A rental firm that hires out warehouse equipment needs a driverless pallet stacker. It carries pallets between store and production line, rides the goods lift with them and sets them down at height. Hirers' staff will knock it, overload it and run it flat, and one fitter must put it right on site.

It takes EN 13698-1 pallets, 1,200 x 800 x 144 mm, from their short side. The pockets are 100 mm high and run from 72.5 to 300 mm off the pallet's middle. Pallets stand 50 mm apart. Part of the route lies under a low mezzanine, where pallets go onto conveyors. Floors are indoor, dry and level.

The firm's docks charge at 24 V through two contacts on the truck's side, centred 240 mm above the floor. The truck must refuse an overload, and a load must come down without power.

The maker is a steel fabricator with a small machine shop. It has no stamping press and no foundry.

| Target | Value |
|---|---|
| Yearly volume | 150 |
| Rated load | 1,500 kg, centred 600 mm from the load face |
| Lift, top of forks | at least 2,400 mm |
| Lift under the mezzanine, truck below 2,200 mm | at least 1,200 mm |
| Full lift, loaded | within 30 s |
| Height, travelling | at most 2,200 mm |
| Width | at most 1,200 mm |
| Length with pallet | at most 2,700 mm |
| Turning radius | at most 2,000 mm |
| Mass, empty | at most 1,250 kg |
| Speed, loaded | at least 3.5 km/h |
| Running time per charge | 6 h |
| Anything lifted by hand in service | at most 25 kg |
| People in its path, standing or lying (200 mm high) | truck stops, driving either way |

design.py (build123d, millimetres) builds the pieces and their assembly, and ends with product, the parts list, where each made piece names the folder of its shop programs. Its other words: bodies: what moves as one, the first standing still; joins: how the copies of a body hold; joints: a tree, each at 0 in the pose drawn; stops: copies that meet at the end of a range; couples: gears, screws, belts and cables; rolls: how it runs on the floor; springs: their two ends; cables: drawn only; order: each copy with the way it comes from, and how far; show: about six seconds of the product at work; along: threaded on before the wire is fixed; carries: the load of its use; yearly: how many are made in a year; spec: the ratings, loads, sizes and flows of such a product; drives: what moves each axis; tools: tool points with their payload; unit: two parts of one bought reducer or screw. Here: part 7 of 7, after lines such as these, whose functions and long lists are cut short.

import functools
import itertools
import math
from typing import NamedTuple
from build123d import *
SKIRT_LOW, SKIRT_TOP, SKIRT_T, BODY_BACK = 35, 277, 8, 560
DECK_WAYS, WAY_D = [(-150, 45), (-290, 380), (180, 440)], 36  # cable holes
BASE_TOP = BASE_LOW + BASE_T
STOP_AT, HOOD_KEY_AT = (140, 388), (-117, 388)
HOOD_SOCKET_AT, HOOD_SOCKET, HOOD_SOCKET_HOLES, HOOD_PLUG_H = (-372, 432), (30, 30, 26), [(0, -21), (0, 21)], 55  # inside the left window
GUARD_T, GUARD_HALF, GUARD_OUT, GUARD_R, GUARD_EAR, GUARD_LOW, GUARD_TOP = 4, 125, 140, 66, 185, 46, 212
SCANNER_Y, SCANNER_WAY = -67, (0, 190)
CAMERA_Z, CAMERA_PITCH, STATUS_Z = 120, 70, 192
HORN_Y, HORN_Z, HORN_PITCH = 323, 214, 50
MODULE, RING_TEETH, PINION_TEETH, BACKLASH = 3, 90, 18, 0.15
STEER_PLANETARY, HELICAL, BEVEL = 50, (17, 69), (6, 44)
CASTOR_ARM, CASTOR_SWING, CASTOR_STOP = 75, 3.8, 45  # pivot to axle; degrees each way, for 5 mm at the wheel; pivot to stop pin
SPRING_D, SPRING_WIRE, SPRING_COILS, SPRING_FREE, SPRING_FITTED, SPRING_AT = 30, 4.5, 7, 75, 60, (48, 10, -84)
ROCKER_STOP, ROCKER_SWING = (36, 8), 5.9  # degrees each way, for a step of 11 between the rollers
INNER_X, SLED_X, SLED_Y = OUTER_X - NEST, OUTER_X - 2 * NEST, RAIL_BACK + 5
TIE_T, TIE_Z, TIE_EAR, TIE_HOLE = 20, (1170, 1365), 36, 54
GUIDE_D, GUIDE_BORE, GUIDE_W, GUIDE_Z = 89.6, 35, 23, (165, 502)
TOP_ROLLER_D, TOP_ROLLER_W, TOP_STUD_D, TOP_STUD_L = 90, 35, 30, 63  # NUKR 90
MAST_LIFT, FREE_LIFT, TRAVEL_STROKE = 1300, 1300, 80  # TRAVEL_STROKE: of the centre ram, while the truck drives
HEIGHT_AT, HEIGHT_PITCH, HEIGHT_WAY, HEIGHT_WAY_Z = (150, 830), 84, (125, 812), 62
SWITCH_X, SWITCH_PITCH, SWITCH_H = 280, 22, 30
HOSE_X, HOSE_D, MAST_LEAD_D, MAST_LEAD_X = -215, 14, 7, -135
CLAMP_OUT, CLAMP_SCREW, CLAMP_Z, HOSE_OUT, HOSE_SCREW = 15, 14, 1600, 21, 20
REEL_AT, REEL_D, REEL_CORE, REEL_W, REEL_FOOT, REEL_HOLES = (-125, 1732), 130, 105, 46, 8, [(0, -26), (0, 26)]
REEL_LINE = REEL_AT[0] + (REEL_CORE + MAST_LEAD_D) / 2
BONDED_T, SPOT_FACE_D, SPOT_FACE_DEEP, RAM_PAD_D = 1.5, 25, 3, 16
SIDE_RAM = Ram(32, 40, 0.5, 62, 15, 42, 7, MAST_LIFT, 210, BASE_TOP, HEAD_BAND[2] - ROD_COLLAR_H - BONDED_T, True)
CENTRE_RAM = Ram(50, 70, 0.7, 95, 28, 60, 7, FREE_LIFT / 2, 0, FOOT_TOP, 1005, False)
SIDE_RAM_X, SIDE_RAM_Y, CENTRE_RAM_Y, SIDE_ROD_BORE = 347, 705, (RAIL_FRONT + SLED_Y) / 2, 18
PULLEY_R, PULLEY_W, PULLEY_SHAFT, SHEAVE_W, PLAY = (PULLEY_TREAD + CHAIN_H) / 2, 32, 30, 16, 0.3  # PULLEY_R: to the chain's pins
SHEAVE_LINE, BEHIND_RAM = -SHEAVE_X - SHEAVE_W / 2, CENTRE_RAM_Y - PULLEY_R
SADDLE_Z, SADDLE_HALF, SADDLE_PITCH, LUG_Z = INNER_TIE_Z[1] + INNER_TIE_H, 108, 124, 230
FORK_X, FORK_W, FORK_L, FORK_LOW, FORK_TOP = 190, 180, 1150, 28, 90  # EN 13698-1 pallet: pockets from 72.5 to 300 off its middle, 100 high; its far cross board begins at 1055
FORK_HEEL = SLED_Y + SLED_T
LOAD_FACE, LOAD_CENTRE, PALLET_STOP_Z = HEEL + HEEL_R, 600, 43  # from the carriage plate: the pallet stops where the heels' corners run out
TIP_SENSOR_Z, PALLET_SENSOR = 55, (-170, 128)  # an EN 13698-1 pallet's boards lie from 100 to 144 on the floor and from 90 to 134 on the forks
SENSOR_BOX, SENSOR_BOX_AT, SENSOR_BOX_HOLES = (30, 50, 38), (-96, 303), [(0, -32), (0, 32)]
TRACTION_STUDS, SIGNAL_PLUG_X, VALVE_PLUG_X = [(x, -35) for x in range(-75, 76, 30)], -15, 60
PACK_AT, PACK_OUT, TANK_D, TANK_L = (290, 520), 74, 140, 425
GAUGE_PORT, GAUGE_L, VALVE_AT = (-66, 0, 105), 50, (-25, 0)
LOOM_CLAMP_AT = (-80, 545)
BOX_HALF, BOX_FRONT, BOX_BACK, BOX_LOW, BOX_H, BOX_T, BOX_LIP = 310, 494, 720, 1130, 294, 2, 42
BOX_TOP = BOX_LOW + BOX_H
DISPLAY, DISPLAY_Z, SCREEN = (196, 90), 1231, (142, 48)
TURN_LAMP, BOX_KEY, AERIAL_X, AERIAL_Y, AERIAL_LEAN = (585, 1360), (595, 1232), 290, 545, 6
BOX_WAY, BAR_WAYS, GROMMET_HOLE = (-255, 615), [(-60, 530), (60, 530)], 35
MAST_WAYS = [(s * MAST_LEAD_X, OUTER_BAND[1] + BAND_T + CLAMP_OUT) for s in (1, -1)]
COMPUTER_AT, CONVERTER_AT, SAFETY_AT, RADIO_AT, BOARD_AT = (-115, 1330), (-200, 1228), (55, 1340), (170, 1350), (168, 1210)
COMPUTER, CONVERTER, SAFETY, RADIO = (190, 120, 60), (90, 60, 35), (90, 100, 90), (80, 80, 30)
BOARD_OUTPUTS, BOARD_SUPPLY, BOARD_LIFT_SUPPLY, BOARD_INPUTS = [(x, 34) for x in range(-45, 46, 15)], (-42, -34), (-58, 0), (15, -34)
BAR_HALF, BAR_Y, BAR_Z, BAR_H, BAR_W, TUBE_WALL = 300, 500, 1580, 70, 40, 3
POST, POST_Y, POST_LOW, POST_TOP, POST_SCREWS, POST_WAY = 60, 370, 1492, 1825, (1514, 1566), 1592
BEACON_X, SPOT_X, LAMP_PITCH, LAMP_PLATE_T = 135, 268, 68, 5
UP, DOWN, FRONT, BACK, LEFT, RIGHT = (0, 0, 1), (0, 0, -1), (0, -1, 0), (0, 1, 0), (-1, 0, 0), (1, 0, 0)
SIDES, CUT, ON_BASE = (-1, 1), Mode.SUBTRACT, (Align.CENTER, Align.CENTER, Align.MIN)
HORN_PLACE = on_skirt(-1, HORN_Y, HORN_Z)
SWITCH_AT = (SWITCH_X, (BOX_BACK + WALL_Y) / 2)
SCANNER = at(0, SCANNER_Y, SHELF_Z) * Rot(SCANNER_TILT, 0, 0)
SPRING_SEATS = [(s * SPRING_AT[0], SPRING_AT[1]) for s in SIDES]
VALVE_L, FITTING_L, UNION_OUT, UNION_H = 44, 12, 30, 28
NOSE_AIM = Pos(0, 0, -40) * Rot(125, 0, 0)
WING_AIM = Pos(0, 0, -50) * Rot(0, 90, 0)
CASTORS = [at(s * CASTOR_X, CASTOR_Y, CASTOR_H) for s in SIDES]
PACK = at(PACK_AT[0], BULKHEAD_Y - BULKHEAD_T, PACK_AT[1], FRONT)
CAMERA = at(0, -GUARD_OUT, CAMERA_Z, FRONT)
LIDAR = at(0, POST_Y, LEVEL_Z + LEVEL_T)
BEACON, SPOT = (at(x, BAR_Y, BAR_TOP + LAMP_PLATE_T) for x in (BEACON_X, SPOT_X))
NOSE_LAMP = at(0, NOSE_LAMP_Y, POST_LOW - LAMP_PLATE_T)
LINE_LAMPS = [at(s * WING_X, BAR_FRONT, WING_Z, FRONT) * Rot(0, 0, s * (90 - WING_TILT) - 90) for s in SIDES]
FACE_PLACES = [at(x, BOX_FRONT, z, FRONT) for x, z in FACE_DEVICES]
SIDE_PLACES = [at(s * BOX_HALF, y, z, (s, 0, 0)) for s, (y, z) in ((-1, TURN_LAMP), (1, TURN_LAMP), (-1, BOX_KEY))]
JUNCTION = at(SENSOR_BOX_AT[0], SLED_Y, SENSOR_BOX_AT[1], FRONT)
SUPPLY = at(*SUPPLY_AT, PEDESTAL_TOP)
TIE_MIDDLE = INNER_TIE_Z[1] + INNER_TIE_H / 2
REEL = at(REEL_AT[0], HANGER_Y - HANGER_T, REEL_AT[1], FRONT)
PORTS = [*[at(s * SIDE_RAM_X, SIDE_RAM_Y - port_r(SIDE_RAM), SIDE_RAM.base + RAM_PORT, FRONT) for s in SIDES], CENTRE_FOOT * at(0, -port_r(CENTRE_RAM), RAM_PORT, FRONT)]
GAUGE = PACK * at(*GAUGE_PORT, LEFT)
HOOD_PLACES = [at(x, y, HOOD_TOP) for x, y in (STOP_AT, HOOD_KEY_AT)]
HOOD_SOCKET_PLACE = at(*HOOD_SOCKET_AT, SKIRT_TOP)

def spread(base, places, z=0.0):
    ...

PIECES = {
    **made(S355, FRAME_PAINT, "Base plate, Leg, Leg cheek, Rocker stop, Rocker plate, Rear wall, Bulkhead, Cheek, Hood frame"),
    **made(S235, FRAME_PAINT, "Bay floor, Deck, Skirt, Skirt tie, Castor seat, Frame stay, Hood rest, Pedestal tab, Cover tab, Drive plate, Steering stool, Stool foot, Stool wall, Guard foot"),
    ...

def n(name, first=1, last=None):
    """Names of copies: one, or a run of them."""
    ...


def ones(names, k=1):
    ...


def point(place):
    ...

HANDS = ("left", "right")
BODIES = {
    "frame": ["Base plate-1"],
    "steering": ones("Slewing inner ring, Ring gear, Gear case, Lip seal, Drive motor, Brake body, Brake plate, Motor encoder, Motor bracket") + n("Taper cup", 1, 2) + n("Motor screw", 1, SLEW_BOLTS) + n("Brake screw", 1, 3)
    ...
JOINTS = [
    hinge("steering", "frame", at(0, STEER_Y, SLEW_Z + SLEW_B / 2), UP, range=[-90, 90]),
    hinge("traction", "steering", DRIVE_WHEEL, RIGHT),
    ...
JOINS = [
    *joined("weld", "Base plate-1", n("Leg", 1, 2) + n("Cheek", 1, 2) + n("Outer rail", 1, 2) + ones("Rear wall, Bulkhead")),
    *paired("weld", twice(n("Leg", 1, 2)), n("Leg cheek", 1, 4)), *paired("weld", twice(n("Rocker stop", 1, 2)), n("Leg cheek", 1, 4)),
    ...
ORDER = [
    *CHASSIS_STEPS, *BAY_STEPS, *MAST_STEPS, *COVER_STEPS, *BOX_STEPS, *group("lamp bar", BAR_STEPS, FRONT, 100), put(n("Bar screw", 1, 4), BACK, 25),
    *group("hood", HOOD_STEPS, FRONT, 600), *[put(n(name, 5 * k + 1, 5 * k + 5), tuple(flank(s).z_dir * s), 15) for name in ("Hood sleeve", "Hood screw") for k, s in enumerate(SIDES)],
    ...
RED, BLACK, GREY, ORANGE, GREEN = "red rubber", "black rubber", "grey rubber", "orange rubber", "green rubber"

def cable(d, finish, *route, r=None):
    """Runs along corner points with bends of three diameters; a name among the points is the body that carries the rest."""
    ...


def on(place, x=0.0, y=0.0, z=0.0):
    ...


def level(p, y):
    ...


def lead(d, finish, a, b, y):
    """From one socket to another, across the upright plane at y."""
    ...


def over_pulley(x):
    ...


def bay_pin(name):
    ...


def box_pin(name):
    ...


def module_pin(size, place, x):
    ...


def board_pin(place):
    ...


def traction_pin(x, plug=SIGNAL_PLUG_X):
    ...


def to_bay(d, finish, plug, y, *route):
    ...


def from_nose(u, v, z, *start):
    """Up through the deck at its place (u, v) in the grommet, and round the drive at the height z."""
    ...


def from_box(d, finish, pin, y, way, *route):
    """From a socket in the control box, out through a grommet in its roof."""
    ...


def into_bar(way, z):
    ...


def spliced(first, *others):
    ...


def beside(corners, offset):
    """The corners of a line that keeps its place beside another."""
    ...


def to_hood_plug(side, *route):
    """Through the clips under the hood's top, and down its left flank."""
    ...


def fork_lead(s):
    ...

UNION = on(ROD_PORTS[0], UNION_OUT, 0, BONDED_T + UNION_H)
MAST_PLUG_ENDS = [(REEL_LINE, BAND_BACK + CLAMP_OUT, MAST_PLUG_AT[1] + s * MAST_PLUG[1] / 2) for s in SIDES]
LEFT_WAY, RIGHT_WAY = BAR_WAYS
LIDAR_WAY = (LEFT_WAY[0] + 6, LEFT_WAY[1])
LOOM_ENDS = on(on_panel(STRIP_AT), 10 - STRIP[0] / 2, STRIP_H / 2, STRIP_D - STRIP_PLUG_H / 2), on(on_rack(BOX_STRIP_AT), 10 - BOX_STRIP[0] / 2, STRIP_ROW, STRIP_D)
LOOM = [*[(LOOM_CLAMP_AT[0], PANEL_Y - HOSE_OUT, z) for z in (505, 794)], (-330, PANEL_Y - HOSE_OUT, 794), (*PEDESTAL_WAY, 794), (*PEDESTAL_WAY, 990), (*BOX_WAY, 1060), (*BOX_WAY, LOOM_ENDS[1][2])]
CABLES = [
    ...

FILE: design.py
    to_hood_plug(-1, on(HOOD_PLACES[0], -9, 0, -25), on(HOOD_PLACES[0], -35, 0, -25), (70, 0), (-50, 0), (HOOD_KEY_AT[0], -5), (-190, 0)),
    to_bay(8, GREY, "hood", 426, on(HOOD_SOCKET_PLACE, HOOD_SOCKET[0] / 2, 0, 12), (-190, 440, SKIRT_TOP + 12), (-110, 440, 320), (80, 438, 325)),
    to_bay(4, GREY, "pressure", 425, on(GAUGE, z=BONDED_T + GAUGE_L), on(GAUGE, z=BONDED_T + GAUGE_L + 16), (145, 420, 470)),
    cable(4, GREY, on(PACK * Pos(*VALVE_AT), -18, 0, PACK_OUT + 95), (200, 345, PACK_AT[1]), (190, 400, 660), level(traction_pin(0, VALVE_PLUG_X), 405), traction_pin(0, VALVE_PLUG_X)),
    to_bay(4, GREY, "pump contactor", 410, on(PACK, 0, 110, PACK_OUT + 90), on(PACK, 0, 70, PACK_OUT + 90), (180, 390, 560)),
    to_bay(4, GREY, "horn", 415, on(HORN_PLACE, z=-SKIRT_T - 50), on(HORN_PLACE, z=-SKIRT_T - 85), (*DECK_WAYS[1], HORN_Z + 15), (*DECK_WAYS[1], 370), (-275, 408, 372), (-20, 412, 374)),
    *[to_bay(d, GREY, plug, 425, *from_nose(u, v, z, *start), (bay_pin(plug)[0], 425, z + 16))
      for d, plug, u, v, z, start in [(6, "scanner", 0, 8, 338, [on(SCANNER, 0, 51, 32), (0, 53, SCANNER_WAY[1])]), (4, "camera", -1, -9, 330, [on(CAMERA, 0, -4), (0, 36, CAMERA_Z - 4)]),
                                      (4, "status lamp", 7, -3, 322, [(0, 13 - GUARD_OUT, STATUS_Z), (0, 13 - GUARD_OUT, CAMERA_Z + 9), (0, 42, CAMERA_Z + 9)])]],
    to_bay(5, GREY, "height", 420, (*HEIGHT_WAY, BASE_TOP), (*HEIGHT_WAY, HEIGHT_WAY_Z), (HEIGHT_WAY[0], 480, HEIGHT_WAY_Z), (*DECK_WAYS[2], 140), (*DECK_WAYS[2], 340)),
    # From the drive bay to the control box: the loom, and beside it the camera's Ethernet
    cable(HOSE_D, BLACK, LOOM_ENDS[0], (*LOOM_ENDS[0][:2], 450), *LOOM, level(LOOM_ENDS[1], 600), LOOM_ENDS[1]),
    cable(6, GREEN, *from_nose(-8, 0, 314, on(CAMERA, 0, 2), (0, 45, CAMERA_Z + 2)), (-94, 430, 335), (-94, 490, 335), (-94, 490, 450), (LOOM_CLAMP_AT[0], 464, 505), *beside(LOOM, (0, -10.5, 0))[1:],
          level(module_pin(COMPUTER, COMPUTER_AT, -82), 604), module_pin(COMPUTER, COMPUTER_AT, -82)),
    cable(4, "white rubber", on(SUPPLY, -12, 0, 128), on(SUPPLY, -12, 0, 155), (-370, 630, 1105), (BOX_WAY[0] - 10, BOX_WAY[1] + 4, 1095), (BOX_WAY[0] - 10, BOX_WAY[1] + 4, 1150), (-255, 640, 1180), level(box_pin("service supply"), 620), box_pin("service supply")),
    # In the control box
    lead(6, RED, box_pin("converter in"), module_pin(CONVERTER, CONVERTER_AT, 25), 645), lead(6, GREY, module_pin(CONVERTER, CONVERTER_AT, -15), box_pin("converter out"), 632),
    lead(8, GREY, box_pin("computer"), module_pin(COMPUTER, COMPUTER_AT, 20), 612), lead(8, GREY, box_pin("safety"), module_pin(SAFETY, SAFETY_AT, -30), 585),
    lead(6, GREEN, module_pin(COMPUTER, COMPUTER_AT, 45), module_pin(RADIO, RADIO_AT, -25), 525), lead(6, GREY, module_pin(COMPUTER, COMPUTER_AT, 75), board_pin(BOARD_INPUTS), 572),
    lead(5, RED, module_pin(SAFETY, SAFETY_AT, -15), box_pin("stop relays"), 590), lead(5, RED, module_pin(SAFETY, SAFETY_AT, 0), board_pin(BOARD_LIFT_SUPPLY), 597),
    lead(6, RED, box_pin("board"), board_pin(BOARD_SUPPLY), 645), *[lead(4, GREY, board_pin(place), box_pin(plug), 635) for place, plug in zip(BOARD_OUTPUTS, ("pump contactor", "horn"))],
    lead(4, RED, box_pin("radio"), module_pin(RADIO, RADIO_AT, -10), 620),
    lead(5, GREY, (-30, BOX_FRONT + 32, DISPLAY_Z), module_pin(COMPUTER, COMPUTER_AT, -15), 570), lead(6, GREEN, on(FACE_PLACES[4], z=-42), module_pin(COMPUTER, COMPUTER_AT, -45), 580),
    *[lead(4, GREY, on(place, z=-42), pin, y) for place, y, pin in zip(FACE_PLACES, (560, 560, 552, 552), (box_pin("run lamp"), box_pin("power lamp"), module_pin(SAFETY, SAFETY_AT, 15), module_pin(SAFETY, SAFETY_AT, 30)))],
    *[cable(4, GREY, on(place, z=-42), on(place, z=-62), level(pin, 565), pin) for place, pin in zip(SIDE_PLACES, (board_pin(BOARD_OUTPUTS[5]), board_pin(BOARD_OUTPUTS[6]), box_pin("mode key")))],
    *[cable(3, BLACK, (s * AERIAL_X, AERIAL_Y, BOX_TOP - 10), (s * AERIAL_X, AERIAL_Y, BOX_TOP - 32), level(pin, 590), pin) for s, pin in zip(SIDES, (module_pin(RADIO, RADIO_AT, x) for x in (5, 25)))],
    # Up to the lamp bar and the lidar
    from_box(6, GREEN, module_pin(COMPUTER, COMPUTER_AT, -65), 590, LEFT_WAY, *into_bar(LEFT_WAY, POST_WAY + 3), (0, BAR_Y, POST_WAY + 3), (0, POST_Y, POST_WAY + 3), on(LIDAR)),
    from_box(4, RED, box_pin("lidar"), 550, LIDAR_WAY, *into_bar(LIDAR_WAY, POST_WAY - 3), (-5, BAR_Y, POST_WAY - 3), (-5, POST_Y - 4, POST_WAY - 3), on(LIDAR, -5, -4)),
    *[from_box(4, BLACK, board_pin(BOARD_OUTPUTS[k]), 580 + 15 * k, way, *into_bar(way, z), *route) for k, way, z, route in [
        (2, (RIGHT_WAY[0] - 2, RIGHT_WAY[1]), BAR_Z + 15, [(BEACON_X, BAR_Y, BAR_Z + 15), on(BEACON)]), (3, (RIGHT_WAY[0] + 2, RIGHT_WAY[1]), BAR_Z + 8, [(SPOT_X, BAR_Y, BAR_Z + 8), on(SPOT)]),
        (4, (RIGHT_WAY[0] - 6, RIGHT_WAY[1]), POST_WAY - 4, [(0, BAR_Y, POST_WAY - 4), (0, POST_Y + 10, POST_WAY - 4), (14, POST_Y, POST_SCREWS[1]), (14, POST_Y, POST_SCREWS[0]), (0, POST_Y, POST_LOW - 8), on(NOSE_LAMP * NOSE_AIM, 0, 0, -45), on(NOSE_LAMP * NOSE_AIM, 0, 0, -22)]),
        *[(4, (s * (RIGHT_WAY[0] + 6), RIGHT_WAY[1]), BAR_Z, [(s * (BAR_HALF - 40), BAR_Y, BAR_Z), (s * (BAR_HALF - 40), BAR_Y + 45, BAR_Z), on(lamp * WING_AIM, 0, 0, -60), on(lamp * WING_AIM, 0, 0, -36)]) for s, lamp in zip(SIDES, LINE_LAMPS)]]],
    # To the mast: its switch; its plug; from there to the reel, which keeps that cable taut; from the reel over the sheave to the forks
    from_box(4, BLACK, box_pin("mast switch"), 580, MAST_WAYS[1], (*MAST_WAYS[1], BOX_TOP + 35), (SWITCH_X - 50, SWITCH_AT[1], BOX_TOP + 35), (SWITCH_X - 50, SWITCH_AT[1], TIE_Z[1] + TIE_T + 6), (SWITCH_X - 18, SWITCH_AT[1], TIE_Z[1] + TIE_T + 6)),
    from_box(MAST_LEAD_D, BLACK, box_pin("mast"), 595, MAST_WAYS[0], (*MAST_WAYS[0], BOX_TOP + 20), (*MAST_PLUG_ENDS[0][:2], BOX_TOP + 72), MAST_PLUG_ENDS[0]),
    cable(MAST_LEAD_D, BLACK, MAST_PLUG_ENDS[1], (*MAST_PLUG_ENDS[1][:2], CLAMP_Z + 10), "inner mast", (*MAST_PLUG_ENDS[1][:2], REEL_AT[1])),
    spliced(cable(MAST_LEAD_D, BLACK, "inner mast", on(REEL), level(on(REEL), BEHIND_RAM), (MAST_LEAD_X, BEHIND_RAM, SADDLE_Z), *[(x, BEHIND_RAM, TIE_MIDDLE - 45) for x in (MAST_LEAD_X, SHEAVE_LINE)], (SHEAVE_LINE, BEHIND_RAM, SADDLE_Z + 90)),
            cable(MAST_LEAD_D, BLACK, "inner mast", (SHEAVE_LINE, BEHIND_RAM, SADDLE_Z + 90), *over_pulley(SHEAVE_LINE), "carriage", (SHEAVE_LINE, CENTRE_RAM_Y + PULLEY_R, SENSOR_BOX_AT[1] + SENSOR_BOX[1] / 2), r=PULLEY_R)),
    *[fork_lead(s) for s in SIDES],
    cable(4, BLACK, "carriage", on(JUNCTION, z=SENSOR_BOX[2]), on(JUNCTION, z=SLED_Y - 842), (SENSOR_BOX_AT[0], 842, LUG_Z - 30), (PALLET_SENSOR[0], 842, LUG_Z - 55), (PALLET_SENSOR[0], 842, PALLET_SENSOR[1]), (PALLET_SENSOR[0], FORK_HEEL - 40, PALLET_SENSOR[1])),
]

WHEEL_RATIO = HELICAL[1] / HELICAL[0] * BEVEL[1] / BEVEL[0]
STEER_RATIO = RING_TEETH / PINION_TEETH * STEER_PLANETARY
WORKING_BAR, RELIEF_BAR, PUMP_FLOW = 130, 150, 12e6 / 60  # flow in mm3 a second
# One pump feeds all three rams. At the rated load the centre ram holds with 84 bar and lifts with 97, the side rams with 112 and 118, so the free lift always runs first.


def ram_drive(joint, name, ram, count):
    area = count * math.pi * (ram.rod if ram.plunger else ram.bore) ** 2 / 4
    return {"joint": joint, "by": ones(f"{name} barrel, {name} piston"), "rated": round(area * WORKING_BAR / 10), "peak": round(area * RELIEF_BAR / 10), "speed": round(PUMP_FLOW / area), "brake": True}


def free_lift(stroke):
    """The ram's move, with the pulleys that roll up the chains."""
    return {"free lift": stroke, **{name: round(math.degrees(stroke / PULLEY_R)) for name in ("left pulley", "right pulley", "cable sheave")},
            **guide_rollers(5, 2 * stroke)}


def mast_lift(stroke):
    return {"mast lift": stroke, "cable reel": round(math.degrees(stroke / (REEL_LINE - REEL_AT[0]))), **guide_rollers(1, stroke),
            **{f"{hand} top roller": -round(math.degrees(2 * stroke / TOP_ROLLER_D)) for hand in HANDS}}


def guide_rollers(first, travel):
    """The lower ones bear on the front flange, the upper ones on the rear."""
    return {f"guide roller {first + k}": round(math.degrees(2 * travel / GUIDE_D)) * (-1 if k % 2 else 1) for k in range(4)}


product = {
    "name": "Autonomous pallet stacker, 1500 kg",
    "yearly": 150,
    "pieces": PIECES, "bodies": BODIES, "joins": JOINS, "joints": JOINTS,
    # The chains are set so that the centre ram ends its stroke just short of the stop plate, which only guards
    "stops": [{"joint": "mast lift", "at": 0, "between": ones("Side piston, Side foot")}, {"joint": "mast lift", "at": MAST_LIFT, "between": ones("Stop tube, Side gland")},
              {"joint": "free lift", "at": 0, "between": ones("Centre piston, Centre foot")}, {"joint": "free lift", "at": CENTRE_RAM.stroke, "between": ones("Centre piston, Centre gland")},
              {"joint": "carriage", "at": 0, "between": ones("Carriage web, Foot plate")}, {"joint": "carriage", "at": FREE_LIFT, "between": ones("Carriage web, Stop plate")},
              *[{"joint": f"{hand} castor arm", "at": s * CASTOR_SWING, "between": ones("Castor arm, Castor fork", k)} for k, hand in enumerate(HANDS, 1) for s in SIDES],
              *[{"joint": f"{hand} rocker", "at": s * ROCKER_SWING, "between": [f"Rocker plate-{2 * k}", f"Rocker stop-{k}"]} for k, hand in enumerate(HANDS, 1) for s in SIDES]],
    "springs": [{"copy": f"Castor spring-{2 * k + j}", "from": [f"{hand} castor arm", point(seat)], "to": [f"{hand} castor", point(seat * Pos(0, 0, SPRING_FITTED))]}
                for k, (hand, place) in enumerate(zip(HANDS, CASTORS)) for j, seat in enumerate(spread(place, SPRING_SEATS, SPRING_AT[2]), 1)],
    "couples": [{"follows": "carriage", "drive": "free lift", "ratio": 2, "cable": True},  # the leaf chains over the crosshead
                {"follows": "steering pinion", "drive": "steering", "ratio": -RING_TEETH / PINION_TEETH, "between": ones("Steering pinion, Ring gear")},
                {"follows": "steering rotor", "drive": "steering pinion", "ratio": STEER_PLANETARY, "between": ones("Steering rotor, Planetary output"), "unit": True},
                {"follows": "layshaft", "drive": "traction", "ratio": BEVEL[1] / BEVEL[0], "between": ones("Layshaft, Wheel shaft"), "unit": True},
                {"follows": "drive rotor", "drive": "layshaft", "ratio": -HELICAL[1] / HELICAL[0], "between": ones("Input pinion, Layshaft"), "unit": True}],
    "drives": [{"joint": "steering", "by": ones("Steering stator, Steering rotor"), "rated": round(1.27 * STEER_RATIO * 0.85), "peak": round(2.5 * STEER_RATIO * 0.85), "speed": 60},
               {"joint": "traction", "by": ones("Drive motor, Drive rotor"), "rated": round(5.2 * WHEEL_RATIO * 0.93), "peak": round(14 * WHEEL_RATIO * 0.93), "speed": round(3100 * 6 / WHEEL_RATIO), "brake": True},
               ram_drive("mast lift", "Side", SIDE_RAM, 2), ram_drive("free lift", "Centre", CENTRE_RAM, 1)],
    "tools": [{"on": "Fork top-1", "at": [0, FORK_HEEL + LOAD_FACE + LOAD_CENTRE, FORK_TOP], "payload_kg": 1500}],
    "rolls": {"along": list(FRONT), "driven_by": "traction",
              "wheels": [["traction", "Drive tyre-1"], *[[f"load roller {k}", f"Roller tyre-{k}"] for k in range(1, 5)], *[[f"{hand} castor wheel", f"Castor tyre-{k}"] for k, hand in enumerate(HANDS, 1)]]},
    "carries": [{"on": n("Fork top", 1, 2), "newtons": 14715}],
    "cables": CABLES,
    "order": ORDER,
    "show": [{"move": {"traction": -300}, "seconds": 1.2}, {"move": free_lift(CENTRE_RAM.stroke), "seconds": 1.3}, {"move": mast_lift(MAST_LIFT), "seconds": 1.3},
             {"move": mast_lift(0), "seconds": 0.8}, {"move": free_lift(TRAVEL_STROKE), "seconds": 0.8}, {"move": {"traction": 200}, "seconds": 1.2}, {"move": {"steering": 90}, "seconds": 0.8}],
    "spec": {"grams": 1_100_000, "volts": 24, "run_hours": 6, "loads": [{"in": tube, "bar": RELIEF_BAR} for tube in ones("Side barrel, Centre barrel")],
             "flows": [{"of": "hydraulic oil", "bar": RELIEF_BAR, "in": point(PORTS[0] * Pos(0, 0, VALVE_L - 4)), "out": [UNION[0] - 4, *UNION[1:]], "bore": 6}]},
}
